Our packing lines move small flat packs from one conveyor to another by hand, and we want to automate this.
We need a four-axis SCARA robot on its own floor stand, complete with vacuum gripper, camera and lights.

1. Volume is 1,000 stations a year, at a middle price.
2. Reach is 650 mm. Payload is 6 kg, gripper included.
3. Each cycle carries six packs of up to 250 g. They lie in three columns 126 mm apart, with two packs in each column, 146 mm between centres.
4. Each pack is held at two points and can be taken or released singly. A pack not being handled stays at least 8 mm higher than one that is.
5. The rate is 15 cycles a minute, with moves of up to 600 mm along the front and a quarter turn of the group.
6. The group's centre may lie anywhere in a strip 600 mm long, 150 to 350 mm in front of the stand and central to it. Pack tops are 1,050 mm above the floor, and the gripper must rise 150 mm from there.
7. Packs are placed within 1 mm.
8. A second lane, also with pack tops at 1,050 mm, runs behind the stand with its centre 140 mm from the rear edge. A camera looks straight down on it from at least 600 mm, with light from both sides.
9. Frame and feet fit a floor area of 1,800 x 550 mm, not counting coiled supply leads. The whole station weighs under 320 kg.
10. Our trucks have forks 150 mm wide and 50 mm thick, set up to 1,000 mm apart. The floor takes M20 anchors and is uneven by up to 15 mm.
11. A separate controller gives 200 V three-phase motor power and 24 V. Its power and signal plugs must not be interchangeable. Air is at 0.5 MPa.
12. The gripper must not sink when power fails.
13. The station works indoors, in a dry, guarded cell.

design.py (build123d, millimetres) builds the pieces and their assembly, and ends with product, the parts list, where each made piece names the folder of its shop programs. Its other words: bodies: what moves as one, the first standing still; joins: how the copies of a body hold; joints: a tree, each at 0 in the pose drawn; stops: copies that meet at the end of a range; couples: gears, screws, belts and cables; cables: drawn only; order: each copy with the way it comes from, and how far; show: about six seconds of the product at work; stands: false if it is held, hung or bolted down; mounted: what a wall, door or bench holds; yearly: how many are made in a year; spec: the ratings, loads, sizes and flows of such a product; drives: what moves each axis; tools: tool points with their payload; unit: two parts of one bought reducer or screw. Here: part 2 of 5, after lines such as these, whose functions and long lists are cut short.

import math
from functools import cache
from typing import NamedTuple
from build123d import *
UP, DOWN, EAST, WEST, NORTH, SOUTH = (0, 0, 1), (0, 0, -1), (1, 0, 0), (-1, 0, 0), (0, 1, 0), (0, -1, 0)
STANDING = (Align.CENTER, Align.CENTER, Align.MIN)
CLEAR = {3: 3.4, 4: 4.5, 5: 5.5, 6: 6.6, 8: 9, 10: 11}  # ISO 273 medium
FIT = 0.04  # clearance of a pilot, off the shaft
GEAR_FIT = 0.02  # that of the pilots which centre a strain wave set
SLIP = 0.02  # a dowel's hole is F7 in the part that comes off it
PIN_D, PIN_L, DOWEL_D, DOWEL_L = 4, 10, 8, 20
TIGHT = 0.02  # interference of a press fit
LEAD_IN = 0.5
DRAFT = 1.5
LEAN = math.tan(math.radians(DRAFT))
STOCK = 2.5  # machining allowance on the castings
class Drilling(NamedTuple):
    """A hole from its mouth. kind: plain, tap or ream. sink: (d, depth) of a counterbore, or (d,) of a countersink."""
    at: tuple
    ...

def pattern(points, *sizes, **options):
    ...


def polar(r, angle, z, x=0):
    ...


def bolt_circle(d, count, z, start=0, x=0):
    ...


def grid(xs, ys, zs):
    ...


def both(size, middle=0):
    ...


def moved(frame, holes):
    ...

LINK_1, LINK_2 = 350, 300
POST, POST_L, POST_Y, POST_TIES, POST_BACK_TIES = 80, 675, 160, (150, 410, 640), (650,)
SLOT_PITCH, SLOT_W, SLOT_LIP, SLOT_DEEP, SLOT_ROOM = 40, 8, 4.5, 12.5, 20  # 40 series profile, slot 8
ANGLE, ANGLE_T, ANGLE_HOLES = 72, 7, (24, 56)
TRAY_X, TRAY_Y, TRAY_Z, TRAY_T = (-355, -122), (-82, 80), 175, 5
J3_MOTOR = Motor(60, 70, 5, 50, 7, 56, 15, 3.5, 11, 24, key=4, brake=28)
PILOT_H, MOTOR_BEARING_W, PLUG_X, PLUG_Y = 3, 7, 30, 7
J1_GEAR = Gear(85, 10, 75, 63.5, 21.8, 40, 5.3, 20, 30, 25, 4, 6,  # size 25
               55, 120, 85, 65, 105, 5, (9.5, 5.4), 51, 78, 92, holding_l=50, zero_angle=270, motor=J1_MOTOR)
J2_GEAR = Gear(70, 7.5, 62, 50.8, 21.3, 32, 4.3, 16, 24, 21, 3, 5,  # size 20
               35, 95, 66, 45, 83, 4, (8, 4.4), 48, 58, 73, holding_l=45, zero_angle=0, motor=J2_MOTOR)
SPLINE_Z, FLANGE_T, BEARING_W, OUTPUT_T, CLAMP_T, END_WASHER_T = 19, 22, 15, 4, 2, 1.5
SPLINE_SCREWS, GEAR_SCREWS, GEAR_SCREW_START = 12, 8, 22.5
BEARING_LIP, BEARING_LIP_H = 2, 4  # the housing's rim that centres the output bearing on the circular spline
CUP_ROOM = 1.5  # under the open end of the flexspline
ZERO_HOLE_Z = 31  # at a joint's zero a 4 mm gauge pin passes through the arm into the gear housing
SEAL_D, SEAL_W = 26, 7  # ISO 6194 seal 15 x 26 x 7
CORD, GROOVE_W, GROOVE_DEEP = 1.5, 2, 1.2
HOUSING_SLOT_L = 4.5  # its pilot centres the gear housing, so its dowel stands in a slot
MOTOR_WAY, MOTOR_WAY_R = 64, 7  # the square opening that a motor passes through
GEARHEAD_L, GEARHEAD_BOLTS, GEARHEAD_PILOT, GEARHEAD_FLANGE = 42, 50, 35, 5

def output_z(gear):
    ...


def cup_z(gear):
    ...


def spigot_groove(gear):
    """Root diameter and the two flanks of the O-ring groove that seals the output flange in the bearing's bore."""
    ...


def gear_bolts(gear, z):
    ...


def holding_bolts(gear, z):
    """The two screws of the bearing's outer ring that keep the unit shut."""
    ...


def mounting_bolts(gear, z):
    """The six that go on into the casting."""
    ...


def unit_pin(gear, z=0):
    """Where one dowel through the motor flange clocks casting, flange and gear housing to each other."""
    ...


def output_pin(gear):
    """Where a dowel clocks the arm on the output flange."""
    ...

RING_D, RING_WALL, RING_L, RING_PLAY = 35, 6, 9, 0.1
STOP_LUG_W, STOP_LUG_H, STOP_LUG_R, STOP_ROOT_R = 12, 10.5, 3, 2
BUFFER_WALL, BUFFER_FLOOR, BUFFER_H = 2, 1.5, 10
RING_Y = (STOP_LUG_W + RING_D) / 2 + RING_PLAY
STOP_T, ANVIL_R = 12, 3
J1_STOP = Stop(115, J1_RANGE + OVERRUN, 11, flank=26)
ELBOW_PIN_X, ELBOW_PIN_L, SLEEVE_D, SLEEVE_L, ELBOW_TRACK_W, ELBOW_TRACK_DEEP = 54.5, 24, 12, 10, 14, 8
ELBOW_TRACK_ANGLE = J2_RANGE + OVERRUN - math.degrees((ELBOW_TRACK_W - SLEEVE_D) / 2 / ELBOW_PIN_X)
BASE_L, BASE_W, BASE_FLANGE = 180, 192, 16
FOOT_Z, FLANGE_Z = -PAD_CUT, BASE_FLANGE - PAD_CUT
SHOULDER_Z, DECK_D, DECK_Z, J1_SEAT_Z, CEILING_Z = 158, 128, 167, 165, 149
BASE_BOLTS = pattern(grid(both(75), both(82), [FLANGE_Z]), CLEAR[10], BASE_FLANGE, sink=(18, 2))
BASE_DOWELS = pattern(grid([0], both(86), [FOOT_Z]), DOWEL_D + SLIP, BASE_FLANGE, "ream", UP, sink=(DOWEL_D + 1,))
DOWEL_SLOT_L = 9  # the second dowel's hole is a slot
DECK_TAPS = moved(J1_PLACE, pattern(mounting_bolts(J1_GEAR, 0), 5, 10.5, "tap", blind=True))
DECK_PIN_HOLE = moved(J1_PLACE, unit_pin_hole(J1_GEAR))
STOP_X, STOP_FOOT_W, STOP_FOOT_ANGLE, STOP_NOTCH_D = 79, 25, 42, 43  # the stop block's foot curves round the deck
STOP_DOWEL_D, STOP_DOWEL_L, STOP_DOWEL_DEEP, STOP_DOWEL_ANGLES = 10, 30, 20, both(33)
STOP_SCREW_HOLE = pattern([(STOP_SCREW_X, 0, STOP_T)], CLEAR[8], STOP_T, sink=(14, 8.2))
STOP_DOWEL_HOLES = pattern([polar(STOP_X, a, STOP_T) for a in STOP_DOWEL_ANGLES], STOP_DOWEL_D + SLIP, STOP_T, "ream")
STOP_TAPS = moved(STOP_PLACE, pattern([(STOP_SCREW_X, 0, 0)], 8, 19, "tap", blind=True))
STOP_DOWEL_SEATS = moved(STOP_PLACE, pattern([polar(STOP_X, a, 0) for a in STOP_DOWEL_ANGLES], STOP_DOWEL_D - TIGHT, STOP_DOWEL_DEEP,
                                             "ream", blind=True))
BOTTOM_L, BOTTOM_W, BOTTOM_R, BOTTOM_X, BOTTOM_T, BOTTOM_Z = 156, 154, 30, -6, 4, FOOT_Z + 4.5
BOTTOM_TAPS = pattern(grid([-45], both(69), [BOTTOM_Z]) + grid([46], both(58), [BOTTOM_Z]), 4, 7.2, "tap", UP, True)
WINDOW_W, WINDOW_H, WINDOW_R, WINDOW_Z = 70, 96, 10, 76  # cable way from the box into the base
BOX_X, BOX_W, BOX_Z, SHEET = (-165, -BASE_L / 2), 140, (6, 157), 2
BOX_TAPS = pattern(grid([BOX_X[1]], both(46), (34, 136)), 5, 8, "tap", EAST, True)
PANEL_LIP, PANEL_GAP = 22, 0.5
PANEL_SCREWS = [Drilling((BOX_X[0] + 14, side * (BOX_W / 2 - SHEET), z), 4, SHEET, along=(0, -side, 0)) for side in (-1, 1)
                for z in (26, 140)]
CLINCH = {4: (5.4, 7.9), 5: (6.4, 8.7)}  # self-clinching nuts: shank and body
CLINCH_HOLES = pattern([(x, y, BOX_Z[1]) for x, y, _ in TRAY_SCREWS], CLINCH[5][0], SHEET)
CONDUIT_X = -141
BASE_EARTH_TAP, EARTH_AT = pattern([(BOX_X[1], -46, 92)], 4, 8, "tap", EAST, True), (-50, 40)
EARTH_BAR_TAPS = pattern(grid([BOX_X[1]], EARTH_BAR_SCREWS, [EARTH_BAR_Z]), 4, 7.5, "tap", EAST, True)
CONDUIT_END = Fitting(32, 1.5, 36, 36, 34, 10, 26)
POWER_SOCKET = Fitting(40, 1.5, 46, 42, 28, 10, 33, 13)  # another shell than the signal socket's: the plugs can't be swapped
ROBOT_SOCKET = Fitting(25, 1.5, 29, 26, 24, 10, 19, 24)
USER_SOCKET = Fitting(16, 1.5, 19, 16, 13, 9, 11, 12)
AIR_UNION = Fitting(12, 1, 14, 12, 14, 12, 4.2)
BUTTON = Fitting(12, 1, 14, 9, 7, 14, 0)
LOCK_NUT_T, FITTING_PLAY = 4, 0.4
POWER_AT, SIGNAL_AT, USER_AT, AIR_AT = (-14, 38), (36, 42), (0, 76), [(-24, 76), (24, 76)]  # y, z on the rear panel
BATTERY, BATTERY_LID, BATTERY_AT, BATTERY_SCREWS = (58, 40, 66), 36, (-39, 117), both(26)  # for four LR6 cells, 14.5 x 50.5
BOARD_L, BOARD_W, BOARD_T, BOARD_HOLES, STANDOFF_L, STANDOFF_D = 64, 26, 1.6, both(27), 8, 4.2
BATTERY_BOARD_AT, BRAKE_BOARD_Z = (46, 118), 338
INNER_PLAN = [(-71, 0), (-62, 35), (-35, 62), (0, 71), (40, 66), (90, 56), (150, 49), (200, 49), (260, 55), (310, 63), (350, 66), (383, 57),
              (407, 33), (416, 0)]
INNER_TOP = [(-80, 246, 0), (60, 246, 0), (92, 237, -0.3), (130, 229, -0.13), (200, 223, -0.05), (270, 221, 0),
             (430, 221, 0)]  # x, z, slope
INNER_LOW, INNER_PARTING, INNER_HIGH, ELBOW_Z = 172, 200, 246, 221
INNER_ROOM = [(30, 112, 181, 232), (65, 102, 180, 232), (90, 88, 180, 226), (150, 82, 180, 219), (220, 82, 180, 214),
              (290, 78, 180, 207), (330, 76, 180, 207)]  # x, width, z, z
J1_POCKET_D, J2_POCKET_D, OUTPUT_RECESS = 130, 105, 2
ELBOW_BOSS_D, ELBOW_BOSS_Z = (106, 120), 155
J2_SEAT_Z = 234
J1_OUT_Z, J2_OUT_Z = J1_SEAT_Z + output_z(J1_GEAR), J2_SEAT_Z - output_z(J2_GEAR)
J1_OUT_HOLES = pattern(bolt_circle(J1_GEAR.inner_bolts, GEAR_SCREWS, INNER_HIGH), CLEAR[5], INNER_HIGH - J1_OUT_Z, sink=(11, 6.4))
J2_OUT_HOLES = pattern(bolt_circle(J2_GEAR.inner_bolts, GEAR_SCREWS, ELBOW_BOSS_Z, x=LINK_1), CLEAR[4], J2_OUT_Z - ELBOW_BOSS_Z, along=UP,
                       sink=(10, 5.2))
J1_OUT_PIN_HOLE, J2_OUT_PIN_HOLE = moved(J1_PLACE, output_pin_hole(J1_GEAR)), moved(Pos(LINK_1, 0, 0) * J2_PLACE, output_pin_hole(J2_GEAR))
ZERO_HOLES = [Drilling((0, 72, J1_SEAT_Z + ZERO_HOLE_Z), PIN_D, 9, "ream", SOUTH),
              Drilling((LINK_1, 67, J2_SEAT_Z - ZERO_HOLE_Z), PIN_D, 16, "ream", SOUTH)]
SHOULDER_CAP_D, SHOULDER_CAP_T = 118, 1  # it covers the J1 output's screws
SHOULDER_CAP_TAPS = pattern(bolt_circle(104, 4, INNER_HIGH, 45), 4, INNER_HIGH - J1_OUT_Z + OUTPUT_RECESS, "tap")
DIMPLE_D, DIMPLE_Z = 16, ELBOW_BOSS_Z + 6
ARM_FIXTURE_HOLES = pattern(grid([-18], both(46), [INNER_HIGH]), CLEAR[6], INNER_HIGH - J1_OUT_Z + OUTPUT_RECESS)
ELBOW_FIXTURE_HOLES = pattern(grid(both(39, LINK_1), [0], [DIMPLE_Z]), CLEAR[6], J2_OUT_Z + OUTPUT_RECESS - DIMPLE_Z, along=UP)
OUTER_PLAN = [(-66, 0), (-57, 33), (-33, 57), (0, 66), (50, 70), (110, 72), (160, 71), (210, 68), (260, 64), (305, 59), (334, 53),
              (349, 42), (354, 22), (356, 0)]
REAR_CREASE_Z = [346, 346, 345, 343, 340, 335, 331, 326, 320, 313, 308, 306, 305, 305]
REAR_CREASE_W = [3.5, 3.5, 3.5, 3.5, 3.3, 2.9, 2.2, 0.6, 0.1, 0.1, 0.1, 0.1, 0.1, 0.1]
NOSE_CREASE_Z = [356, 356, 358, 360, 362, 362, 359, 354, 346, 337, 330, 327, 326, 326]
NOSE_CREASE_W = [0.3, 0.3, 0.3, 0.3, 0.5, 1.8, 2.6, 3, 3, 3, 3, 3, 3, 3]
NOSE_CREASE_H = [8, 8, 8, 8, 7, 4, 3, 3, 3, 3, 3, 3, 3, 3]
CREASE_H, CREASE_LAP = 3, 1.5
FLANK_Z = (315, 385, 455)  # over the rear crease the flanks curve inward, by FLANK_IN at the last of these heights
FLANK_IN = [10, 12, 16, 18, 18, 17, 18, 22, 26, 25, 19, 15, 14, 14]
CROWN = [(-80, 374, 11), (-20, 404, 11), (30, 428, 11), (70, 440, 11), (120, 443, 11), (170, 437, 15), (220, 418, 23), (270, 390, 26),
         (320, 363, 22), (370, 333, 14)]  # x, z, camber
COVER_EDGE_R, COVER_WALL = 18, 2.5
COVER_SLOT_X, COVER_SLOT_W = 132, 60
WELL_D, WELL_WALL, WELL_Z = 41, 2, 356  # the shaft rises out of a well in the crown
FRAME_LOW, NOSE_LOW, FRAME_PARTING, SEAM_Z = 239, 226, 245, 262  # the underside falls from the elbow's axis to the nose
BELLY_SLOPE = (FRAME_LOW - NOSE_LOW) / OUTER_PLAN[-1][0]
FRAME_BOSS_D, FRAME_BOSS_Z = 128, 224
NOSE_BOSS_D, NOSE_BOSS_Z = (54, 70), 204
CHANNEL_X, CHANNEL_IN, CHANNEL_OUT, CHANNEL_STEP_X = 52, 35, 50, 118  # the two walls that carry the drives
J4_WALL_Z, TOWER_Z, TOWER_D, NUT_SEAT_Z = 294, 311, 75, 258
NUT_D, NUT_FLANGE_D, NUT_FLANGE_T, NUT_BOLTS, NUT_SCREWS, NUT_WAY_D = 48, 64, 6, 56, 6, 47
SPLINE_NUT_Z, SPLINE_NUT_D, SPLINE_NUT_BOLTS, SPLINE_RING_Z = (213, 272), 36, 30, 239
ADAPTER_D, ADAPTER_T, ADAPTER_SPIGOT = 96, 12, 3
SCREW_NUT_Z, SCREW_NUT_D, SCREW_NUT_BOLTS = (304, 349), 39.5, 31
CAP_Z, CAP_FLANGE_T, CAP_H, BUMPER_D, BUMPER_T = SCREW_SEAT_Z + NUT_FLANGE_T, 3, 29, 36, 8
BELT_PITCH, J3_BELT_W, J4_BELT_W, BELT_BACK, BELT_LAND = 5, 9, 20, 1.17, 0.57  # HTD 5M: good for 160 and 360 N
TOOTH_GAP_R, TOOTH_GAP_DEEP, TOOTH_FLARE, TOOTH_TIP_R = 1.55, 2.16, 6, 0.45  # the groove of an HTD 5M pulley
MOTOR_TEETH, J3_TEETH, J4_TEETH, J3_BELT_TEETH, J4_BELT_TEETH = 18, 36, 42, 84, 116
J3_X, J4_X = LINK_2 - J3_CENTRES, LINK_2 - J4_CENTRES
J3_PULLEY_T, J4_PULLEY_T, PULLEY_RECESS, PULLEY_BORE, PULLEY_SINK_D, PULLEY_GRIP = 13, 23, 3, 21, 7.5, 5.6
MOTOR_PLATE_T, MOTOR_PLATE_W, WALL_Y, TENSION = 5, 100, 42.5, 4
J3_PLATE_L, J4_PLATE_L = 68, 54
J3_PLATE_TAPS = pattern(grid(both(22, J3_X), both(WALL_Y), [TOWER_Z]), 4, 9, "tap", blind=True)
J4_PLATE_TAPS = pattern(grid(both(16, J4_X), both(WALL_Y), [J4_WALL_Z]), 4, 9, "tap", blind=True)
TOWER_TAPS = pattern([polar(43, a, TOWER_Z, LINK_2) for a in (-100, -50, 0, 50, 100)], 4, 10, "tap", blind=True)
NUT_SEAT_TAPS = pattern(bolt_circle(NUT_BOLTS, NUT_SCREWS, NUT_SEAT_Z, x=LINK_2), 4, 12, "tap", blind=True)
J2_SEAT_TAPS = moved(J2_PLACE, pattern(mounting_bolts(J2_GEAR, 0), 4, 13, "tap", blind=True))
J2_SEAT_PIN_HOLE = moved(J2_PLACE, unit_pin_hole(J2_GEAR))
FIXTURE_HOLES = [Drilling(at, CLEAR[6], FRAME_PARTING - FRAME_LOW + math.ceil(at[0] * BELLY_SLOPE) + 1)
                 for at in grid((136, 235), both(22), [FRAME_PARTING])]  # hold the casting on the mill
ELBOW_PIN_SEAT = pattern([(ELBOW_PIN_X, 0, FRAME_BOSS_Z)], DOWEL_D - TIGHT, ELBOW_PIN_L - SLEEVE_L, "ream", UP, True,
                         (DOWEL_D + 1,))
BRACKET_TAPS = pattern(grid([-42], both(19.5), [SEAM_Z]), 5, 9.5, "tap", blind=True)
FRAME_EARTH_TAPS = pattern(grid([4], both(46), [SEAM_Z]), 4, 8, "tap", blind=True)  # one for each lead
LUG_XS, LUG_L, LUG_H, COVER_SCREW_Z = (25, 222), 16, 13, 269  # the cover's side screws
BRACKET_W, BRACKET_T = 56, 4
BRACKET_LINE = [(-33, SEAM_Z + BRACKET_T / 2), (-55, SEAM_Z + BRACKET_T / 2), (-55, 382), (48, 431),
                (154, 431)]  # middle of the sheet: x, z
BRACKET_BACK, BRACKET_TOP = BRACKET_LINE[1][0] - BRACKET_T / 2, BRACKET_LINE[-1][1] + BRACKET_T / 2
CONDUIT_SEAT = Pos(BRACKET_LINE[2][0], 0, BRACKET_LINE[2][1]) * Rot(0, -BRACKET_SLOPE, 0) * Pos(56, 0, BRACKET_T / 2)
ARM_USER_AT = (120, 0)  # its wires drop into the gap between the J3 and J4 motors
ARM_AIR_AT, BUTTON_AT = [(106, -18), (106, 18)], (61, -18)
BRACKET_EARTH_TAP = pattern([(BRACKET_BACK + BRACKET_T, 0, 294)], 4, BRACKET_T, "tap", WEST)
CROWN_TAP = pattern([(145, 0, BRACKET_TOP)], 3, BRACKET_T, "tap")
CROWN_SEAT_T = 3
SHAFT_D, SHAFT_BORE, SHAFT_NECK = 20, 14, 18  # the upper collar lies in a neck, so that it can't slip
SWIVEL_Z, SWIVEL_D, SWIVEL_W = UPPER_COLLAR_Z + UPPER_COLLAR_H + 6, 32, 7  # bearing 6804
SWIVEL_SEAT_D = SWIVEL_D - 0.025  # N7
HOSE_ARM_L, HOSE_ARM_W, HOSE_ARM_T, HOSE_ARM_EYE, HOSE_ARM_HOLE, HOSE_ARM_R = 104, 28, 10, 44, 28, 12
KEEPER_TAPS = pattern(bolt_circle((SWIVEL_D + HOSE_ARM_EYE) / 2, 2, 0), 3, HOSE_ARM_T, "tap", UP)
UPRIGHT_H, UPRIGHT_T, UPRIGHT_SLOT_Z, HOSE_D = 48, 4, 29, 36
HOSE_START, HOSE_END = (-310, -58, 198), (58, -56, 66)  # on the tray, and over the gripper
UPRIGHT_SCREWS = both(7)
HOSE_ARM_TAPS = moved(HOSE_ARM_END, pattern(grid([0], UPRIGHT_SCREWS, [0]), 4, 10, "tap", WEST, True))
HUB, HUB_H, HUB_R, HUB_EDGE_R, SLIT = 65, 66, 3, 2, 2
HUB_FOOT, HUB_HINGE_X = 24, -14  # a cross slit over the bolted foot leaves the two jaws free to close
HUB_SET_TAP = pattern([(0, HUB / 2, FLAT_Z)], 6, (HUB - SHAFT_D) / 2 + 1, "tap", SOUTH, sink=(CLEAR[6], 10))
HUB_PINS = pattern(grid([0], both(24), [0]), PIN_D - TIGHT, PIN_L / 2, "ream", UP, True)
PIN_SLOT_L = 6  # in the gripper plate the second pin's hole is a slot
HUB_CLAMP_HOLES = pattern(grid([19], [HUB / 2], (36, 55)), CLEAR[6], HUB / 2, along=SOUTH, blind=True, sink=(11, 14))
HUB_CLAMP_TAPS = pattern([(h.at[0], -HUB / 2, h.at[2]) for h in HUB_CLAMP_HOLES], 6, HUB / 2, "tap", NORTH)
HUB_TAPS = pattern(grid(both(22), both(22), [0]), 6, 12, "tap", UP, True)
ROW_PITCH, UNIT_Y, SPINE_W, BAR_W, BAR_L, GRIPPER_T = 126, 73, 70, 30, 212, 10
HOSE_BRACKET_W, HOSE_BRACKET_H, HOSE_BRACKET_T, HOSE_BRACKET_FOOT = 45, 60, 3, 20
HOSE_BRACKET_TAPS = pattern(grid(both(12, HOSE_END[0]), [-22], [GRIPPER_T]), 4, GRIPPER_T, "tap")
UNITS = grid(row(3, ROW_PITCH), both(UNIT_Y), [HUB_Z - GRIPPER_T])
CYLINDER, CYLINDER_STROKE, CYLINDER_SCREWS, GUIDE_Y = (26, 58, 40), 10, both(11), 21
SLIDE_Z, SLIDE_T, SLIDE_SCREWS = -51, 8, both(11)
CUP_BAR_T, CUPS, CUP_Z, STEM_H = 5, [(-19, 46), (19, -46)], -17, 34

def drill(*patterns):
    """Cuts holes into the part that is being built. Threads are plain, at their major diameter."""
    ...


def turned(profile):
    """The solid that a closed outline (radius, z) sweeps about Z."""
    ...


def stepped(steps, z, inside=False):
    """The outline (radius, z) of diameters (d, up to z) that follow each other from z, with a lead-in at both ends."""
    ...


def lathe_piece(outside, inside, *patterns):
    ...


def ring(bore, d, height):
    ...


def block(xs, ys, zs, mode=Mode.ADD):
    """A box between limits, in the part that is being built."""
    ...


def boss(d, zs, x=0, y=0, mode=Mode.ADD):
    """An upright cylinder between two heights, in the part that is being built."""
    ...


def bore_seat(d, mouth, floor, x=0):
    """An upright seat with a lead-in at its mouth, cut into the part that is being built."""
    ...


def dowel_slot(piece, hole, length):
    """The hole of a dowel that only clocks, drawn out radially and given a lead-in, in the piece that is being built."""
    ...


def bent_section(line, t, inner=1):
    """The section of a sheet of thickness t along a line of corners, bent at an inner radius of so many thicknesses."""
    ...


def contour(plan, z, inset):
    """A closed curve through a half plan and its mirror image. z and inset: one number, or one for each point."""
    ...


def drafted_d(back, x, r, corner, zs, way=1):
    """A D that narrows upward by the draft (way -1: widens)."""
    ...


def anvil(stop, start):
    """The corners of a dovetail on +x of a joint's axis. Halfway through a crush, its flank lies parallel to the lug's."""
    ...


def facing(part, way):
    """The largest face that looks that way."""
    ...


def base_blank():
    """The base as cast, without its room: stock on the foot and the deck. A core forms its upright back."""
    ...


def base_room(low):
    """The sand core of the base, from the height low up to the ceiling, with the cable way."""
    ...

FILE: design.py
def make_base():
    with BuildPart() as base:
        add(base_blank())
        add(base_room(-2 * STOCK), mode=Mode.SUBTRACT)
        block((-BASE_L / 2, BASE_L), both(BASE_W), (FOOT_Z, DECK_Z), Mode.INTERSECT)
        bore_seat(J1_GEAR.bearing_d, DECK_Z, J1_SEAT_Z)
        with BuildSketch(Plane.XY.offset(CEILING_Z)):
            RectangleRounded(MOTOR_WAY, MOTOR_WAY, MOTOR_WAY_R)
        extrude(amount=DECK_Z - CEILING_Z, mode=Mode.SUBTRACT)
        with BuildSketch(Plane.XY.offset(FOOT_Z)):
            with Locations((BOTTOM_X, 0)):
                RectangleRounded(BOTTOM_L, BOTTOM_W, BOTTOM_R)
        extrude(amount=BOTTOM_Z - FOOT_Z, mode=Mode.SUBTRACT)
        drill(BASE_BOLTS, BASE_DOWELS[:1], DECK_TAPS, DECK_PIN_HOLE, STOP_TAPS, STOP_DOWEL_SEATS, BOTTOM_TAPS, BOX_TAPS, BASE_EARTH_TAP,
              EARTH_BAR_TAPS)
        dowel_slot(base, BASE_DOWELS[1], DOWEL_SLOT_L)
    return base.part


BOTTOM_HOLES = pattern([(*h.at[:2], 0) for h in BOTTOM_TAPS], CLEAR[4], BOTTOM_T, along=UP, sink=(9,))


def make_bottom_plate():
    with BuildPart() as plate:
        with BuildSketch():
            with Locations((BOTTOM_X, 0)):
                RectangleRounded(BOTTOM_L - 1, BOTTOM_W - 1, BOTTOM_R)
        extrude(amount=BOTTOM_T)
        drill(BOTTOM_HOLES)
    return plate.part


def make_stop_block():
    with BuildPart() as stop:
        with BuildSketch() as outline:
            with BuildLine():
                inner, outer = [CenterArc((0, 0), r, -STOP_FOOT_ANGLE, 2 * STOP_FOOT_ANGLE) for r in both(STOP_FOOT_W / 2, STOP_X)]
                for end in (0, 1):
                    Line(inner @ end, outer @ end)
            make_face()
            Polygon(*anvil(J1_STOP, STOP_X), align=None)
            with Locations((-CONDUIT_X, 0)):
                Circle(STOP_NOTCH_D / 2, mode=Mode.SUBTRACT)
            fillet(outline.vertices(), ANVIL_R)
        extrude(amount=STOP_T)
        drill(STOP_SCREW_HOLE, STOP_DOWEL_HOLES)
    return stop.part


def make_stop_buffer():
    with BuildPart() as buffer:
        with BuildSketch():
            SlotCenterToCenter(2 * RING_Y, RING_D + 2 * BUFFER_WALL, rotation=90)
        extrude(amount=BUFFER_H)
        fillet(facing(buffer.part, DOWN).edges(), 1)
        with BuildSketch(Plane.XY.offset(BUFFER_FLOOR)):
            SlotCenterToCenter(2 * RING_Y, RING_D, rotation=90)
        extrude(amount=BUFFER_H, mode=Mode.SUBTRACT)
    return buffer.part


def make_crush_ring():
    return ring(RING_D - 2 * RING_WALL, RING_D, RING_L)


def make_cable_box():
    web, side = BOX_X[1] - SHEET / 2, (BOX_W - SHEET) / 2
    low, high = BOX_Z[0] + SHEET / 2, BOX_Z[1] - SHEET / 2
    relief = 2.5 * SHEET
    with BuildPart() as box:
        walls = bent_section([(BOX_X[0], -side), (web, -side), (web, side), (BOX_X[0], side)], SHEET)
        extrude(Plane.XY.offset(BOX_Z[0] + relief) * walls, amount=BOX_Z[1] - BOX_Z[0] - 2 * relief, dir=UP)
        lids = bent_section([(BOX_X[0], low), (web, low), (web, high), (BOX_X[0], high)], SHEET)
        extrude(Plane.XZ * lids, amount=BOX_W / 2 - relief, both=True)
        for y, z in zip(both(side), (low, high)):  # beyond the bends the flanges widen and close the corners
            block((BOX_X[0], BOX_X[1] - relief), both(SHEET / 2, y), BOX_Z)
            block((BOX_X[0], BOX_X[1] - relief), both(BOX_W / 2 - SHEET - PANEL_GAP), both(SHEET / 2, z))
        with BuildSketch(Plane.YZ.offset(BOX_X[1])):
            with Locations((0, WINDOW_Z)):
                RectangleRounded(WINDOW_W, WINDOW_H, WINDOW_R)
        extrude(amount=-SHEET, mode=Mode.SUBTRACT)
        drill(clearance(BOX_TAPS + BASE_EARTH_TAP + EARTH_BAR_TAPS + PANEL_SCREWS, SHEET), CLINCH_HOLES,
              pattern([(CONDUIT_X, 0, BOX_Z[1])], CONDUIT_END.thread + FITTING_PLAY, SHEET))
    return box.part


def clearance(taps, t):
    """The holes of a sheet of thickness t that lies on these tapped holes."""
    return [Drilling(tuple(Vector(h.at) - Vector(h.along) * t), CLEAR[h.d], t, along=h.along) for h in taps]


def make_rear_panel():
    face, side = BOX_X[0] + SHEET / 2, BOX_W / 2 - 1.5 * SHEET
    low, high = BOX_Z[0] + SHEET + PANEL_GAP, BOX_Z[1] - SHEET  # its top edge props the box's lid under the tray
    with BuildPart() as panel:
        section = bent_section([(BOX_X[0] + PANEL_LIP, -side), (face, -side), (face, side), (BOX_X[0] + PANEL_LIP, side)], SHEET)
        extrude(Plane.XY.offset(low) * section, amount=high - low, dir=UP)
        with BuildSketch(Plane.YZ.offset(BOX_X[0])):
            for fitting, spots in ((POWER_SOCKET, [POWER_AT]), (ROBOT_SOCKET, [SIGNAL_AT]), (USER_SOCKET, [USER_AT]), (AIR_UNION, AIR_AT)):
                with Locations(spots):
                    Circle((fitting.thread + FITTING_PLAY) / 2)
            with Locations([(BATTERY_AT[0], BATTERY_AT[1] + z) for z in BATTERY_SCREWS] + [EARTH_AT]):
                Circle(CLEAR[4] / 2)
            with Locations(BATTERY_AT):  # the cells are changed from outside
                RectangleRounded(BATTERY_LID + 1, BATTERY_LID + 1, 2)
            with Locations([(BATTERY_BOARD_AT[0], BATTERY_BOARD_AT[1] + z) for z in BOARD_HOLES]):
                Circle(STANDOFF_D / 2)
        extrude(amount=SHEET, mode=Mode.SUBTRACT)
        drill([hole._replace(d=CLINCH[4][0]) for hole in PANEL_SCREWS])
    return panel.part


def circuit_board():
    with BuildPart() as board:
        with BuildSketch():
            Rectangle(BOARD_L, BOARD_W)
            with Locations([(x, 0) for x in BOARD_HOLES]):
                Circle(1.6, mode=Mode.SUBTRACT)
        extrude(amount=BOARD_T)
    return board.part


def make_battery_board():
    return circuit_board()


def make_brake_board():
    return circuit_board()


# ================================================================ Gear units: the turned pieces
def motor_flange_sizes(gear):
    """Outside, inside, and the holes for motor, dowel, circular spline, holding screws and mounting screws."""
    seal_top = PILOT_H + SEAL_W
    outside = stepped([(gear.bearing_d - 3 * FIT, FLANGE_T)], 0)
    inside = stepped([(gear.motor.pilot, PILOT_H), (SEAL_D, seal_top), (gear.teeth_d - 6, SPLINE_Z - CUP_ROOM),
                      (gear.teeth_d + 2, SPLINE_Z), (gear.spline_d, FLANGE_T)], 0, inside=True)
    inside[4:5] = [(SEAL_D / 2, seal_top - LEAD_IN), (SEAL_D / 2 + LEAD_IN, seal_top)]
    motor_taps = pattern(bolt_circle(gear.motor.bolts, 4, 0, 45), gear.motor.screw, 10.5, "tap", UP, True)
    pin_hole = pattern(unit_pin(gear, FLANGE_T), PIN_D - TIGHT, FLANGE_T, "ream")
    spline_taps = pattern(bolt_circle(gear.spline_bolts, SPLINE_SCREWS, SPLINE_Z), gear.spline_screw, 2 * gear.spline_screw, "tap",
                          blind=True)
    holding_taps = pattern(holding_bolts(gear, FLANGE_T), gear.screw, 3 * gear.screw - 1, "tap", blind=True)
    bolt_holes = pattern(mounting_bolts(gear, FLANGE_T), CLEAR[gear.screw], FLANGE_T)
    return outside, inside, motor_taps, pin_hole, spline_taps, holding_taps, bolt_holes


def gear_housing_sizes(gear):
    """Outside, inside, and the holes for the long screws, the gauge pin and the dowel."""
    d, top = gear.bearing_d + 2 * BEARING_LIP, gear.bearing_z + BEARING_LIP_H
    outside = stepped([(d, top)], FLANGE_T)
    inside = stepped([(gear.spline_d, gear.bearing_z), (gear.bearing_d, top)], FLANGE_T, inside=True)
    zero_hole = moved(Rot(0, 0, gear.zero_angle), pattern([(d / 2, 0, ZERO_HOLE_Z)], PIN_D, 6, "ream", WEST, True))
    pin_hole = pattern(unit_pin(gear, FLANGE_T), PIN_D + SLIP, PIN_L / 2 + 0.5, "ream", UP, True)
    return outside, inside, pattern(gear_bolts(gear, gear.bearing_z), CLEAR[gear.screw], gear.bearing_z - FLANGE_T), zero_hole, pin_hole


def gear_housing(gear):
    *sizes, pin_hole = gear_housing_sizes(gear)
    with BuildPart() as housing:
        add(lathe_piece(*sizes))
        dowel_slot(housing, pin_hole[0], HOUSING_SLOT_L)
        drill(pin_hole)
        with Locations((0, 0, FLANGE_T), (0, 0, gear.bearing_z - GROOVE_DEEP)):  # O-ring grooves
            add(ring(gear.o_ring + CORD - GROOVE_W, gear.o_ring + CORD + GROOVE_W, GROOVE_DEEP), mode=Mode.SUBTRACT)
    return housing.part


def output_flange_sizes(gear):
    low, high = cup_z(gear) - 4, output_z(gear)
    outside = stepped([(gear.boss_bore - GEAR_FIT, cup_z(gear)), (gear.bearing_bore + TIGHT / 2, high - OUTPUT_T),  # k5 in the bearing
                       (gear.output_d - FIT, high)], low)
    outside[3:4] = [(outside[3][0] - LEAD_IN, cup_z(gear)), (outside[3][0], cup_z(gear) + LEAD_IN)]
    taps = pattern(bolt_circle(gear.boss_bolts, GEAR_SCREWS, cup_z(gear)), gear.cup_screw, 10.5, "tap", UP, True)
    holes = pattern(bolt_circle(gear.inner_bolts, GEAR_SCREWS, high - OUTPUT_T), CLEAR[gear.screw], OUTPUT_T, along=UP)
    return outside, [(0, low), (0, high)], taps, holes, pattern(output_pin(gear), PIN_D - TIGHT, OUTPUT_T, "ream")


def output_flange(gear):
    root, flanks = spigot_groove(gear)
    with BuildPart() as flange:
        add(lathe_piece(*output_flange_sizes(gear)))
        with Locations((0, 0, flanks[0])):
            add(ring(root, gear.output_d, GROOVE_W), mode=Mode.SUBTRACT)
    return flange.part


def clamp_ring(gear):
    with BuildPart() as clamp:
        with BuildSketch():
            Circle(gear.boss_d / 2 + 1)
            Circle(gear.boss_bore / 2 - 1, mode=Mode.SUBTRACT)
            with PolarLocations(gear.boss_bolts / 2, GEAR_SCREWS):
                Circle(CLEAR[gear.cup_screw] / 2, mode=Mode.SUBTRACT)
        extrude(amount=CLAMP_T)
    return clamp.part


def make_j1_motor_flange():
    return lathe_piece(*motor_flange_sizes(J1_GEAR))


def make_j1_gear_housing():
    return gear_housing(J1_GEAR)


def make_j1_output_flange():
    return output_flange(J1_GEAR)


def make_j1_clamp_ring():
    return clamp_ring(J1_GEAR)


def make_j2_motor_flange():
    return lathe_piece(*motor_flange_sizes(J2_GEAR))


def make_j2_gear_housing():
    return gear_housing(J2_GEAR)


def make_j2_output_flange():
    return output_flange(J2_GEAR)


def make_j2_clamp_ring():
    return clamp_ring(J2_GEAR)


# ================================================================ Inner arm
def inner_arm_blank():
    """The arm's outside as cast, drafted both ways from the parting."""
    with BuildPart() as blank:
        add(Solid.make_loft([contour(INNER_PLAN, z, abs(z - INNER_PARTING) * LEAN) for z in (INNER_LOW - 5, INNER_PARTING, INNER_HIGH + 5)],
                            ruled=True))
        with BuildSketch(Plane.XZ):
            with BuildLine():
                top = [(x, z) for x, z, _ in INNER_TOP]
                Spline(top[1:-1], tangents=[(1, slope) for _, _, slope in INNER_TOP[1:-1]])
                Polyline(top[-2], top[-1], (top[-1][0], INNER_LOW), (top[0][0], INNER_LOW), top[0], top[1])
            make_face()
        extrude(amount=LINK_1, both=True, mode=Mode.INTERSECT)
        fillet([e for e in blank.edges() if e.geom_type != GeomType.LINE and min((e @ 0).Z, (e @ 1).Z) > INNER_PARTING + 1], 4)
        fillet(facing(blank.part, DOWN).edges(), 1.5)
        with Locations((LINK_1, 0, ELBOW_BOSS_Z - STOCK)):
            Cone(ELBOW_BOSS_D[0] / 2, ELBOW_BOSS_D[1] / 2, INNER_LOW - ELBOW_BOSS_Z + STOCK, align=STANDING)
        fillet(facing(blank.part, DOWN).inner_wires()[0].edges(), 3)
        for hole in ELBOW_FIXTURE_HOLES:
            with BuildSketch(Plane(hole.at, z_dir=DOWN)):
                Circle(DIMPLE_D / 2)
            extrude(amount=DIMPLE_Z - ELBOW_BOSS_Z + STOCK, taper=-4 * DRAFT, mode=Mode.SUBTRACT)
            round_root(blank, hole.at, DIMPLE_D)
        stop_lug(blank, J1_STOP, INNER_LOW)
    return blank.part


def stop_lug(casting, stop, z):
    """The lug for a stop's rings, under a face at z of the casting that is being built."""
    with BuildSketch(Plane((stop.x, 0, z), x_dir=EAST, z_dir=DOWN)) as root:
        RectangleRounded(RING_D, STOP_LUG_W, STOP_LUG_R)
    extrude(root.sketch, amount=STOP_LUG_H, taper=DRAFT)
    round_root(casting, (stop.x, 0, z), 20)


def round_root(casting, at, reach):
    """Blends the lug that stands at a place into its face."""
    fillet([e for e in casting.edges().filter_by_position(Axis.Z, *both(1, at[2])) if (e.center() - at).length < reach], STOP_ROOT_R)


def buffer_pad(stop, z):
    """The thicker wall behind that lug."""
    return Pos(stop.x, 0, z) * turned([(0, 0), (30, 0), (20, STOP_T), (0, STOP_T)])

def inner_arm_room(reach):
    """The sand core: a pocket from below at J1, one from above at J2, and the hollow beam. The pockets stand out by reach."""
    pockets = ((0, J1_POCKET_D, INNER_LOW, J1_OUT_Z - OUTPUT_RECESS, 1), (LINK_1, J2_POCKET_D, ELBOW_Z, J2_OUT_Z + OUTPUT_RECESS, -1))
    with BuildPart() as room:
        for x, width, low, high in INNER_ROOM:
            with BuildSketch(Plane.YZ.offset(x)):
                with Locations((0, (low + high) / 2)):
                    RectangleRounded(width, high - low, 6)
        loft(ruled=True)
        add(buffer_pad(J1_STOP, INNER_LOW), mode=Mode.SUBTRACT)
        for x, d, mouth, floor, way in pockets:
            with Locations((x, 0, 0)):
                add(turned([(0, mouth - way * reach), (d / 2 + reach / 60, mouth - way * reach),
                            (d / 2 - abs(floor - mouth) / 60, floor - way * 2), (d / 2 - 3, floor), (0, floor)]))
    return room.part


def make_inner_arm():
    with BuildPart() as arm:
        add(inner_arm_blank())
        add(inner_arm_room(5), mode=Mode.SUBTRACT)
        boss(ELBOW_BOSS_D[1], (ELBOW_BOSS_Z - STOCK, ELBOW_BOSS_Z), LINK_1, mode=Mode.SUBTRACT)
        bore_seat(J1_GEAR.output_d, J1_OUT_Z - OUTPUT_RECESS, J1_OUT_Z)
        bore_seat(J2_GEAR.output_d, J2_OUT_Z + OUTPUT_RECESS, J2_OUT_Z, LINK_1)
        with BuildSketch(Plane((LINK_1, 0, ELBOW_Z - ELBOW_TRACK_DEEP))):  # the stop pin's track
            with BuildLine(mode=Mode.PRIVATE):
                track = CenterArc((0, 0), ELBOW_PIN_X, -ELBOW_TRACK_ANGLE, 2 * ELBOW_TRACK_ANGLE)
            SlotArc(track, ELBOW_TRACK_W)
        extrude(amount=2 * ELBOW_TRACK_DEEP, mode=Mode.SUBTRACT)
        drill(J1_OUT_HOLES, J2_OUT_HOLES, J1_OUT_PIN_HOLE, J2_OUT_PIN_HOLE, SHOULDER_CAP_TAPS, ARM_FIXTURE_HOLES, ELBOW_FIXTURE_HOLES,
              ZERO_HOLES)
    return arm.part


def make_shoulder_cap():
    with BuildPart() as cap:
        with BuildSketch():
            Circle(SHOULDER_CAP_D / 2)
            with Locations([h.at[:2] for h in SHOULDER_CAP_TAPS]):
                Circle(CLEAR[4] / 2, mode=Mode.SUBTRACT)
        extrude(amount=SHOULDER_CAP_T)
    return cap.part


# ================================================================ Outer arm
def outer_contour(z, inset=0):
    return contour(OUTER_PLAN, z, inset + abs(z - FRAME_PARTING) * LEAN)


@cache
def cover_screws():
    """Where the four side screws meet the cover's outside, square to its wall."""
    edge = outer_contour(COVER_SCREW_Z).edges().sort_by(Axis.Y)[-1]
    holes = []
    for x in LUG_XS:
        u = min((k / 200 for k in range(200)), key=lambda u: abs((edge @ u).X - x))
        at, way = edge @ u, edge % u
        along = Vector(way.Y, -way.X, -LEAN).normalized()
        holes += [Drilling((at.X, side * at.Y, at.Z), CLEAR[3], COVER_WALL + 0.5, along=(along.X, side * along.Y, along.Z))
                  for side in (-1, 1)]
    return holes


def lug_taps():
    return [Drilling(tuple(Vector(h.at) + Vector(h.along) * COVER_WALL), 3, 7, "tap", h.along, True) for h in cover_screws()]


def frame_blank():
    """The frame as cast: a tray with a boss at each axis and two walls that close round the nuts."""
    with BuildPart() as blank:
        add(Solid.make_loft([outer_contour(z) for z in (FRAME_BOSS_Z, FRAME_PARTING, SEAM_Z)], ruled=True))
        split(bisect_by=Plane((0, 0, FRAME_LOW), z_dir=(BELLY_SLOPE, 0, 1)))
        fillet(facing(blank.part, DOWN).edges(), 1.5)
        with BuildSketch(Plane.XY.offset(FRAME_PARTING)) as bays:  # lightening bays between the walls and the rim
            Polygon((56, 52), (200, 52), (200, 62), (130, 66), (56, 64), align=None)
            fillet(bays.vertices(), 3)
            mirror(about=Plane.XZ)
        extrude(amount=SEAM_Z - FRAME_PARTING, taper=-DRAFT, dir=UP, mode=Mode.SUBTRACT)
        add(drafted_d(CHANNEL_X, LINK_2, CHANNEL_OUT, 5, (FRAME_PARTING, TOWER_Z + STOCK)))
        add(drafted_d(CHANNEL_X - 6, LINK_2, CHANNEL_IN, 4, (NUT_SEAT_Z + STOCK, TOWER_Z + 2 * STOCK), -1), mode=Mode.SUBTRACT)
        with BuildSketch(Plane.XY.offset(FRAME_PARTING)):
            with Locations((CHANNEL_X, 0)):
                RectangleRounded(LINK_2 - TOWER_D / 2 - 4 - CHANNEL_X, 2 * CHANNEL_IN - 4, 8, align=(Align.MIN, Align.CENTER))
        extrude(amount=SEAM_Z - FRAME_PARTING, taper=-DRAFT, mode=Mode.SUBTRACT)
        fillet([e for f in blank.faces().filter_by(Plane.XY) if abs(f.center().Z - FRAME_PARTING) < 0.01 for e in f.edges()], 2.5)
        with BuildSketch(Plane.XZ):  # the walls step down for the J4 drive
            Polygon((0, J4_WALL_Z + STOCK), (CHANNEL_STEP_X, J4_WALL_Z + STOCK), (CHANNEL_STEP_X + 4, TOWER_Z + 2 * STOCK),
                    (0, TOWER_Z + 2 * STOCK), align=None)
        extrude(amount=CHANNEL_OUT, both=True, mode=Mode.SUBTRACT)
        for hole in lug_taps():  # lugs for the cover's screws
            inward = Vector(*hole.along[:2]).normalized()
            foot = Vector(*hole.at[:2], SEAM_Z) - inward * ((hole.at[2] - SEAM_Z) * LEAN - 0.1)
            with BuildSketch(Plane(foot, x_dir=inward, z_dir=UP)):
                RectangleRounded(LUG_L, LUG_L, 3, align=(Align.MIN, Align.CENTER))
            extrude(amount=LUG_H, taper=DRAFT)
        with BuildSketch(Plane.XY.offset(FRAME_PARTING - 1)):
            Circle(FRAME_BOSS_D / 2)
        extrude(amount=FRAME_BOSS_Z - FRAME_PARTING + 1, taper=DRAFT)
        with Locations((0, 0, FRAME_BOSS_Z)):
            Cone(J2_GEAR.bearing_d / 2 - STOCK, J2_GEAR.bearing_d / 2 - 2 * STOCK, J2_SEAT_Z - STOCK - FRAME_BOSS_Z, align=STANDING,
                 mode=Mode.SUBTRACT)
        core = MOTOR_WAY / 2 - STOCK
        add(turned([(0, FRAME_BOSS_Z), (core, FRAME_BOSS_Z), (core - 1, FRAME_PARTING), (core, SEAM_Z), (0, SEAM_Z)]), mode=Mode.SUBTRACT)
        with Locations((LINK_2, 0, NOSE_BOSS_Z)):
            Cone(NOSE_BOSS_D[0] / 2, NOSE_BOSS_D[1] / 2, FRAME_LOW - NOSE_BOSS_Z, align=STANDING)
    return blank.part


def make_outer_frame():
    high = TOWER_Z + STOCK
    with BuildPart() as frame:
        add(frame_blank())
        block((0, 2 * LINK_2), both(CHANNEL_OUT), (TOWER_Z, high), Mode.SUBTRACT)
        block((0, CHANNEL_STEP_X - 1), both(CHANNEL_OUT), (J4_WALL_Z, high), Mode.SUBTRACT)
        boss(NUT_WAY_D, (NOSE_BOSS_Z, high), LINK_2, mode=Mode.SUBTRACT)
        bore_seat(TOWER_D, TOWER_Z, NUT_SEAT_Z, LINK_2)
        bore_seat(NUT_D, NUT_SEAT_Z, SPLINE_RING_Z - 1, LINK_2)
        bore_seat(J2_GEAR.bearing_d, FRAME_BOSS_Z, J2_SEAT_Z)
        with BuildSketch(Plane.XY.offset(J2_SEAT_Z)):
            RectangleRounded(MOTOR_WAY, MOTOR_WAY, MOTOR_WAY_R)
        extrude(amount=SEAM_Z - J2_SEAT_Z, mode=Mode.SUBTRACT)
        drill(FIXTURE_HOLES, J2_SEAT_TAPS, J2_SEAT_PIN_HOLE, J3_PLATE_TAPS, J4_PLATE_TAPS, TOWER_TAPS, NUT_SEAT_TAPS, BRACKET_TAPS,
              FRAME_EARTH_TAPS, ELBOW_PIN_SEAT, lug_taps())
    return frame.part


def cover_contour(heights, wall, *steps):
    """A line round the cover, within the drafted plan by a wall and by steps that differ from point to point."""
    return contour(OUTER_PLAN, heights, [wall + (z - FRAME_PARTING) * LEAN + sum(some) for z, *some in zip(heights, *steps)])


def flank_contour(heights, wall, *steps):
    """The same above the rear crease, where the flanks curve inward."""
    curve = [most * ((z - FLANK_Z[0]) / (FLANK_Z[-1] - FLANK_Z[0])) ** 2 for z, most in zip(heights, FLANK_IN)]
    return cover_contour(heights, wall, REAR_CREASE_W, curve, *steps)


def cover_skirt(wall):
    """The drafted sides, from the seam over both creases and into the hump."""
    rear, nose = [[z - 0.4 * wall for z in heights] for heights in (REAR_CREASE_Z, NOSE_CREASE_Z)]
    top = [z + h for z, h in zip(nose, NOSE_CREASE_H)]
    lines = [outer_contour(SEAM_Z, wall), cover_contour(rear, wall), cover_contour([z + CREASE_H for z in rear], wall, REAR_CREASE_W),
             flank_contour(nose, wall), flank_contour(top, wall + CREASE_LAP, NOSE_CREASE_W),
             outer_contour(FLANK_Z[0] + CREASE_H, COVER_EDGE_R)]
    return Solid.make_loft(lines, ruled=True)


@cache
def cover_body(wall=0):
    """The cover's outside, or with a wall the room in it: a cambered crown, blended into curved flanks, on a creased skirt."""
    with BuildPart() as body:
        for x, z, camber in CROWN:
            with BuildSketch(Plane.YZ.offset(x)):
                with BuildLine():
                    arch = ThreePointArc((-80, z - wall - camber), (0, z - wall), (80, z - wall - camber))
                    Polyline(arch @ 1, (80, FRAME_LOW), (-80, FRAME_LOW), arch @ 0)
                make_face()
        loft()
        add(Solid.make_loft([flank_contour([z] * len(OUTER_PLAN), wall, NOSE_CREASE_W) for z in FLANK_Z]), mode=Mode.INTERSECT)
        fillet(facing(body.part, UP).edges(), COVER_EDGE_R - wall)
        add(cover_skirt(wall))
    return body.part


def cover_slot():
    """The slot for the connector bracket, which the mould's core forms."""
    height = BRACKET_TOP + 18 - SEAM_Z
    with BuildPart() as slot:
        with BuildSketch(Plane.XY.offset(SEAM_Z + height)):
            with Locations((COVER_SLOT_X, 0)):
                RectangleRounded(2 * COVER_SLOT_X, COVER_SLOT_W - 2, 14, align=(Align.MAX, Align.CENTER))
        extrude(amount=-height - 1, taper=-1)
    return slot.part


def cover_well():
    """The wall that hangs from the crown round the shaft, and the bore in it."""
    flare = (BRACKET_TOP - WELL_Z) * LEAN
    wall, bore = [Pos(LINK_2, 0, 0) * turned([(0, WELL_Z), (r, WELL_Z), (r + flare, BRACKET_TOP), (0, BRACKET_TOP)])
                  for r in (WELL_D / 2 + WELL_WALL, WELL_D / 2)]
    return wall & cover_body(COVER_WALL / 2), bore


def cover_boss():
    """The boss under the crown's screw, and the recess and hole in it."""
    x, _, z = CROWN_TAP[0].at
    seat = z + CROWN_SEAT_T
    pad = turned([(0, z), (5.5, z), (6, seat + 3), (0, seat + 3)])
    recess = turned([(0, z), (1.7, z), (1.8, seat), (3.5, seat), (3.8, seat + 8), (0, seat + 8)])
    return Pos(x, 0, 0) * pad, Pos(x, 0, 0) * recess


def make_cover():
    outside, inside = [cover_body(wall).faces().sort_by(Axis.Z) for wall in (0, COVER_WALL)]
    rim = Face(outside[0].outer_wire(), [inside[0].outer_wire()])
    (pad, recess), (well, bore) = cover_boss(), cover_well()
    with BuildPart() as cover:
        add(Solid(Shell([rim, *outside[1:], *inside[1:]])))
        add(cover_slot(), mode=Mode.SUBTRACT)
        add([pad, well])
        add([recess, bore], mode=Mode.SUBTRACT)
        drill(cover_screws())
    return cover.part


INTO_SLOPE = tuple(-Plane(CONDUIT_SEAT).z_dir)
BRACKET_HOLES = clearance(BRACKET_TAPS, BRACKET_T)
DRIVER_WAYS = pattern([Plane(CONDUIT_SEAT).intersect(Axis(h.at, UP)) for h in BRACKET_TAPS], 9, BRACKET_T, along=INTO_SLOPE)
USER_HOLE, UNION_HOLES, BUTTON_HOLE = [pattern([(*p, BRACKET_TOP) for p in spots], fitting.thread + FITTING_PLAY, BRACKET_T)
                                       for fitting, spots in ((USER_SOCKET, [ARM_USER_AT]), (AIR_UNION, ARM_AIR_AT), (BUTTON, [BUTTON_AT]))]


def make_connector_bracket():
    with BuildPart() as bracket:
        extrude(Plane.XZ * bent_section(BRACKET_LINE, BRACKET_T), amount=BRACKET_W / 2, both=True)
        drill(BRACKET_HOLES, DRIVER_WAYS, CROWN_TAP, BRACKET_EARTH_TAP,
              pattern([CONDUIT_SEAT.position], CONDUIT_END.thread + FITTING_PLAY, BRACKET_T, along=INTO_SLOPE),
              pattern([(BRACKET_BACK, 0, BRAKE_BOARD_Z + z) for z in BOARD_HOLES], STANDOFF_D, BRACKET_T, along=EAST),
              USER_HOLE, UNION_HOLES, BUTTON_HOLE)
    return bracket.part


J3_MOTOR_TAPS = pattern(bolt_circle(J3_MOTOR.bolts, 4, MOTOR_PLATE_T, 45), J3_MOTOR.screw, MOTOR_PLATE_T, "tap")
GEARHEAD_TAPS = pattern(bolt_circle(GEARHEAD_BOLTS, 4, MOTOR_PLATE_T, 45), 3, MOTOR_PLATE_T, "tap")


def motor_plate(length, pilot, taps, wall_taps, x):
    with BuildPart() as plate:
        with BuildSketch():
            RectangleRounded(length, MOTOR_PLATE_W, 4)
            Circle(pilot / 2 + 0.15, mode=Mode.SUBTRACT)
            with Locations([(h.at[0] - x, h.at[1]) for h in wall_taps]):  # slots to tension the belt
                SlotCenterToCenter(TENSION, CLEAR[4], mode=Mode.SUBTRACT)
        extrude(amount=MOTOR_PLATE_T)
        drill(taps)
    return plate.part


def make_j3_motor_plate():
    return motor_plate(J3_PLATE_L, J3_MOTOR.pilot, J3_MOTOR_TAPS, J3_PLATE_TAPS, J3_X)


def make_j4_motor_plate():
    return motor_plate(J4_PLATE_L, GEARHEAD_PILOT, GEARHEAD_TAPS, J4_PLATE_TAPS, J4_X)


def nut_adapter_sizes():
    outside = stepped([(TOWER_D - FIT, 0), (ADAPTER_D, ADAPTER_T)], -ADAPTER_SPIGOT)
    inside = stepped([(NUT_D, ADAPTER_T)], -ADAPTER_SPIGOT, inside=True)
    taps = pattern(bolt_circle(NUT_BOLTS, NUT_SCREWS, ADAPTER_T, 30), 4, 9, "tap", blind=True)
    return outside, inside, taps, pattern([(h.at[0] - LINK_2, h.at[1], ADAPTER_T) for h in TOWER_TAPS], CLEAR[4], ADAPTER_T)


def make_nut_adapter():
    return lathe_piece(*nut_adapter_sizes())


def stop_cap_sizes():
    outside = stepped([(NUT_FLANGE_D, CAP_FLANGE_T), (47, 26), (BUMPER_D, CAP_H)], 0)
    inside = stepped([(42.5, 23), (SHAFT_D + 2, CAP_H)], 0, inside=True)
    return outside, inside, pattern(bolt_circle(NUT_BOLTS, NUT_SCREWS, 0, 30), CLEAR[4], CAP_FLANGE_T, along=UP)


def make_stop_cap():
    return lathe_piece(*stop_cap_sizes())


def pitch_radius(teeth):
    return teeth * BELT_PITCH / (2 * math.pi)


def toothed_outline(teeth):
    """The section of an HTD 5M pulley: round-bottomed grooves with flared flanks and rounded tips."""
    tip = pitch_radius(teeth) - BELT_LAND
    root = tip - TOOTH_GAP_DEEP
    foot = Vector(polar(TOOTH_GAP_R, 90 + TOOTH_FLARE, 0, root + TOOTH_GAP_R))
    mouth = foot + Vector(polar(TOOTH_GAP_R, TOOTH_FLARE, 0))
    with BuildSketch() as gap:
        with BuildLine():
            ThreePointArc(foot, (root, 0), (foot.X, -foot.Y))
            Polyline((foot.X, -foot.Y), (mouth.X, -mouth.Y), mouth, foot)
        make_face()
    with BuildSketch() as outline:
        Circle(tip)
        with PolarLocations(0, teeth):
            add(gap.sketch, mode=Mode.SUBTRACT)
        fillet([v for v in outline.vertices() if abs(math.hypot(v.X, v.Y) - tip) < 0.01], TOOTH_TIP_R)
    return outline.face()


def nut_pulley_sizes(height, pilot, bolts):
    """Inside, and the holes for the nut's screws."""
    inside = stepped([(pilot, PULLEY_RECESS), (PULLEY_BORE, height)], 0, inside=True)
    deep = height - PULLEY_RECESS
    return inside, pattern(bolt_circle(bolts, 4, height, 45), CLEAR[4], deep, sink=(PULLEY_SINK_D, deep - PULLEY_GRIP))


def nut_pulley(teeth, height, pilot, bolts):
    inside, bolt_holes = nut_pulley_sizes(height, pilot, bolts)
    with BuildPart() as pulley:
        extrude(toothed_outline(teeth), amount=height)
        add(turned([(0, 0), *inside, (0, height)]), mode=Mode.SUBTRACT)
        drill(bolt_holes)
    return pulley.part


def make_j3_nut_pulley():
    return nut_pulley(J3_TEETH, J3_PULLEY_T, SCREW_NUT_D, SCREW_NUT_BOLTS)


def make_j4_nut_pulley():
    return nut_pulley(J4_TEETH, J4_PULLEY_T, SPLINE_NUT_D, SPLINE_NUT_BOLTS)


# ================================================================ Hose arm and gripper
def make_hose_arm():
    with BuildPart() as arm:
        with BuildSketch() as outline:
            Circle(HOSE_ARM_EYE / 2)
            Rectangle(HOSE_ARM_L, HOSE_ARM_W, align=(Align.MIN, Align.CENTER))
            fillet(outline.vertices().filter_by_position(Axis.X, 0, HOSE_ARM_EYE / 2), HOSE_ARM_R)
        extrude(amount=HOSE_ARM_T)
        Hole(HOSE_ARM_HOLE / 2)
        bore_seat(SWIVEL_SEAT_D, 0, SWIVEL_W)
        drill(HOSE_ARM_TAPS, KEEPER_TAPS)
    return arm.part


def make_hose_upright():
    with BuildPart() as upright:
        with BuildSketch():
            with Locations((0, -HOSE_ARM_T / 2 - 1.5)):
                RectangleRounded(HOSE_ARM_W, UPRIGHT_H, 3, align=(Align.CENTER, Align.MIN))
            with Locations(grid(UPRIGHT_SCREWS, [0], [0])):
                Circle(CLEAR[4] / 2, mode=Mode.SUBTRACT)
            with Locations(grid(both(6), [UPRIGHT_SLOT_Z], [0])):  # slots for the cable tie
                SlotOverall(10, 4, rotation=90, mode=Mode.SUBTRACT)
        extrude(amount=UPRIGHT_T)
    return upright.part


def make_gripper_hub():
    with BuildPart() as hub:
        Box(HUB, HUB, HUB_H, align=STANDING)
        fillet(hub.edges().filter_by(Axis.Z), HUB_R)
        fillet(facing(hub.part, UP).edges(), HUB_EDGE_R)
        bore_seat(SHAFT_D, HUB_H, 0)
        block((HUB_HINGE_X, HUB), both(SLIT / 2), (0, HUB_H), Mode.SUBTRACT)
        block((HUB_HINGE_X, HUB), both(HUB), (HUB_FOOT, HUB_FOOT + SLIT), Mode.SUBTRACT)
        drill(HUB_CLAMP_HOLES, HUB_CLAMP_TAPS, HUB_TAPS, HUB_SET_TAP, HUB_PINS)
    return hub.part


HOSE_BRACKET_HOLES = clearance(HOSE_BRACKET_TAPS, HOSE_BRACKET_T)


def make_hose_bracket():
    side, foot, top = -(SPINE_W + HOSE_BRACKET_T) / 2, GRIPPER_T + HOSE_BRACKET_T / 2, GRIPPER_T + HOSE_BRACKET_H
    with BuildPart() as bracket:
        section = bent_section([(side + HOSE_BRACKET_FOOT, foot), (side, foot), (side, top)], HOSE_BRACKET_T)
        extrude(Plane.YZ.offset(HOSE_END[0]) * section, amount=HOSE_BRACKET_W / 2, both=True)
        fillet(bracket.edges().filter_by(Axis.Y).group_by(Axis.Z)[-1], 4)
        with BuildSketch(Plane.XZ.offset(SPINE_W / 2)):
            with Locations(grid(both(12, HOSE_END[0]), [top - 16], [0])):  # slots for the cable tie
                SlotOverall(10, 4, rotation=90)
        extrude(amount=HOSE_BRACKET_T, mode=Mode.SUBTRACT)
        drill(HOSE_BRACKET_HOLES)
    return bracket.part


GRIPPER_HOLES = (pattern([(*h.at[:2], GRIPPER_T) for h in HUB_TAPS], CLEAR[6], GRIPPER_T)
                 + pattern([(x, y + v, GRIPPER_T) for x, y, _ in UNITS for v in CYLINDER_SCREWS], CLEAR[5], GRIPPER_T)
                 + HOSE_BRACKET_TAPS)
GRIPPER_PIN_HOLES = pattern([(*h.at[:2], GRIPPER_T) for h in HUB_PINS], PIN_D + SLIP, PIN_L / 2 + 0.5, "ream", blind=True,
                            sink=(PIN_D + 1,))


def make_gripper_plate():
    with BuildPart() as plate:
        with BuildSketch() as outline:
            Rectangle(2 * ROW_PITCH, SPINE_W)
            with GridLocations(ROW_PITCH, 0, 3, 1):
                RectangleRounded(BAR_W, BAR_L, 5)
            fillet([v for v in outline.vertices() if abs(abs(v.Y) - SPINE_W / 2) < 0.01], 24)
            with GridLocations(ROW_PITCH + BAR_W, 0, 2, 1):  # ways for the tubes
                SlotOverall(56, 30, mode=Mode.SUBTRACT)
        extrude(amount=GRIPPER_T)
        dowel_slot(plate, GRIPPER_PIN_HOLES[1], PIN_SLOT_L)
        drill(GRIPPER_HOLES, GRIPPER_PIN_HOLES[:1], [GRIPPER_PIN_HOLES[1]._replace(sink=())])
    return plate.part


def make_cup_bar():
    with BuildPart() as bar:
        with BuildSketch():
            RectangleRounded(*CYLINDER[:2], 4)
            for x, y in CUPS:
                SlotCenterPoint((x / 2, 0.7 * y), (x, y), 22)
            with Locations(CUPS):
                Circle(10.5 / 2, mode=Mode.SUBTRACT)
            with Locations([(0, y) for y in SLIDE_SCREWS]):
                Circle(CLEAR[4] / 2, mode=Mode.SUBTRACT)
        extrude(amount=CUP_BAR_T)
    return bar.part


# ================================================================ Bought: screws and small standard parts
HEADS = {"Cap screw": ("ISO4762", {3: (5.5, 3, 2.5), 4: (7, 4, 3), 5: (8.5, 5, 4), 6: (10, 6, 5), 8: (13, 8, 6), 10: (16, 10, 8)}),
         "Button screw": ("ISO7380", {3: (5.7, 1.65, 2), 4: (7.6, 2.2, 2.5), 5: (9.5, 2.75, 3), 8: (14, 4.4, 5)}),
         "Countersunk screw": ("ISO10642", {4: (8.96, 2.48, 2.5)})}  # head's diameter, height, key
WASHERS = {4: (4.3, 9, 0.8), 5: (5.3, 10, 1)}  # ISO 7089


def make_screw(kind, d, length):
    head, high, key = HEADS[kind][1][d]
    r, tip = head / 2, min(0.12 * d, 0.6)
    top = {"Cap screw": [(d / 2, 0), (r, 0), (r, 0.9 * high), (0.9 * r, high), (0, high)],
           "Button screw": [(d / 2, 0), (r, 0), (r, 0.15 * high), (0.8 * r, 0.62 * high), (0.45 * r, high), (0, high)],
           "Countersunk screw": [(d / 2, -high), (r, 0), (0, 0)]}[kind]
    with BuildPart() as screw:
        with BuildSketch(Plane.XZ):
            Polygon((0, -length), (d / 2 - tip, -length), (d / 2, tip - length), *top, align=None)
        revolve(axis=Axis.Z)
        with BuildSketch(Plane.XY.offset(top[-1][1])):
            RegularPolygon(key / 2, 6, major_radius=False)
        extrude(amount=-0.55 * high, mode=Mode.SUBTRACT)
    return screw.part


def hexagon(flats, zs, x=0, y=0):
    with BuildSketch(Plane.XY.offset(zs[0])) as section:
        with Locations((x, y)):
            RegularPolygon(flats / 2, 6, major_radius=False)
    extrude(section.sketch, amount=zs[1] - zs[0])


def hexagon_nut(thread, flats, height):
    with BuildPart() as nut:
        hexagon(flats, (0, height))
        Hole(thread / 2)
    return nut.part


def make_washer():
    return ring(*WASHERS[4])


def make_output_washer():
    return ring(*WASHERS[5])


def dowel(d, length):
    return lathe_piece(stepped([(d, length)], 0), [(0, 0), (0, length)])


def make_dowel():
    return dowel(DOWEL_D, DOWEL_L)


def make_flange_pin():
    return dowel(PIN_D, FLANGE_T + PIN_L)


def make_stop_dowel():
    return dowel(STOP_DOWEL_D, STOP_DOWEL_L)


def make_elbow_stop_pin():
    return dowel(DOWEL_D, ELBOW_PIN_L)


def make_elbow_stop_sleeve():
    return ring(DOWEL_D + FIT, SLEEVE_D, SLEEVE_L)


def make_clocking_pin():
    return dowel(PIN_D, PIN_L)


def make_standoff():
    return ring(3, STANDOFF_D, STANDOFF_L)


def clinch_nut(d):
    shank, body = CLINCH[d]
    return lathe_piece([(shank / 2, -0.9), (shank / 2, 0), (body / 2, 0), (body / 2, 2)], [(d / 2, -0.9), (d / 2, 2)])


def make_clinch_nut():
    return clinch_nut(5)


def make_panel_nut():
    return clinch_nut(4)


def make_tray_spacer():
    return ring(5.3, 12, TRAY_Z - BOX_Z[1])


def make_levelling_screw():
    return lathe_piece([(5, 0), (6, 1), (6, 62), (9, 62), (9, 70), (22, 74), (22, 79), (21, 80)], [(0, 0), (0, 80)])


def make_levelling_nut():
    return hexagon_nut(12, 18, 10.8)


def make_slot_nut():
    with BuildPart() as nut:
        with BuildSketch(Plane.YZ):
            Polygon((-6.75, 0), (-6.75, -4), (-4.35, -6.4), (4.35, -6.4), (6.75, -4), (6.75, 0), (3.9, 0), (3.9, 1.2), (-3.9, 1.2),
                    (-3.9, 0), align=None)
        extrude(amount=11, both=True)
        Hole(4)
    return nut.part

def make_post_angle():
    with BuildPart() as angle:
        with BuildSketch(Plane.XZ):
            Polygon((0, 0), (ANGLE, 0), (ANGLE, ANGLE_T), (ANGLE_T, ANGLE), (0, ANGLE), align=None)
        extrude(amount=POST / 2 - 1, both=True)
        block((ANGLE_T, ANGLE), both(POST / 2 - 6), (ANGLE_T, ANGLE), Mode.SUBTRACT)
        drill(pattern(grid(ANGLE_HOLES, both(SLOT_PITCH / 2), [ANGLE_T]), CLEAR[8], ANGLE_T),
              pattern(grid([ANGLE_T], both(SLOT_PITCH / 2), ANGLE_HOLES), CLEAR[8], ANGLE_T, along=WEST))
    return angle.part


def make_tie_mount():
    with BuildPart() as mount:
        Box(20, 20, 3, align=STANDING)
        Box(10, 12, 8, align=STANDING)
        block(both(5), both(3), (3, 5.5), Mode.SUBTRACT)
    return mount.part


def make_tube_clip():
    with BuildPart() as clip:
        Box(12, 10, 6, align=STANDING)
        block(both(6), both(2), (2, 4), Mode.SUBTRACT)
    return clip.part
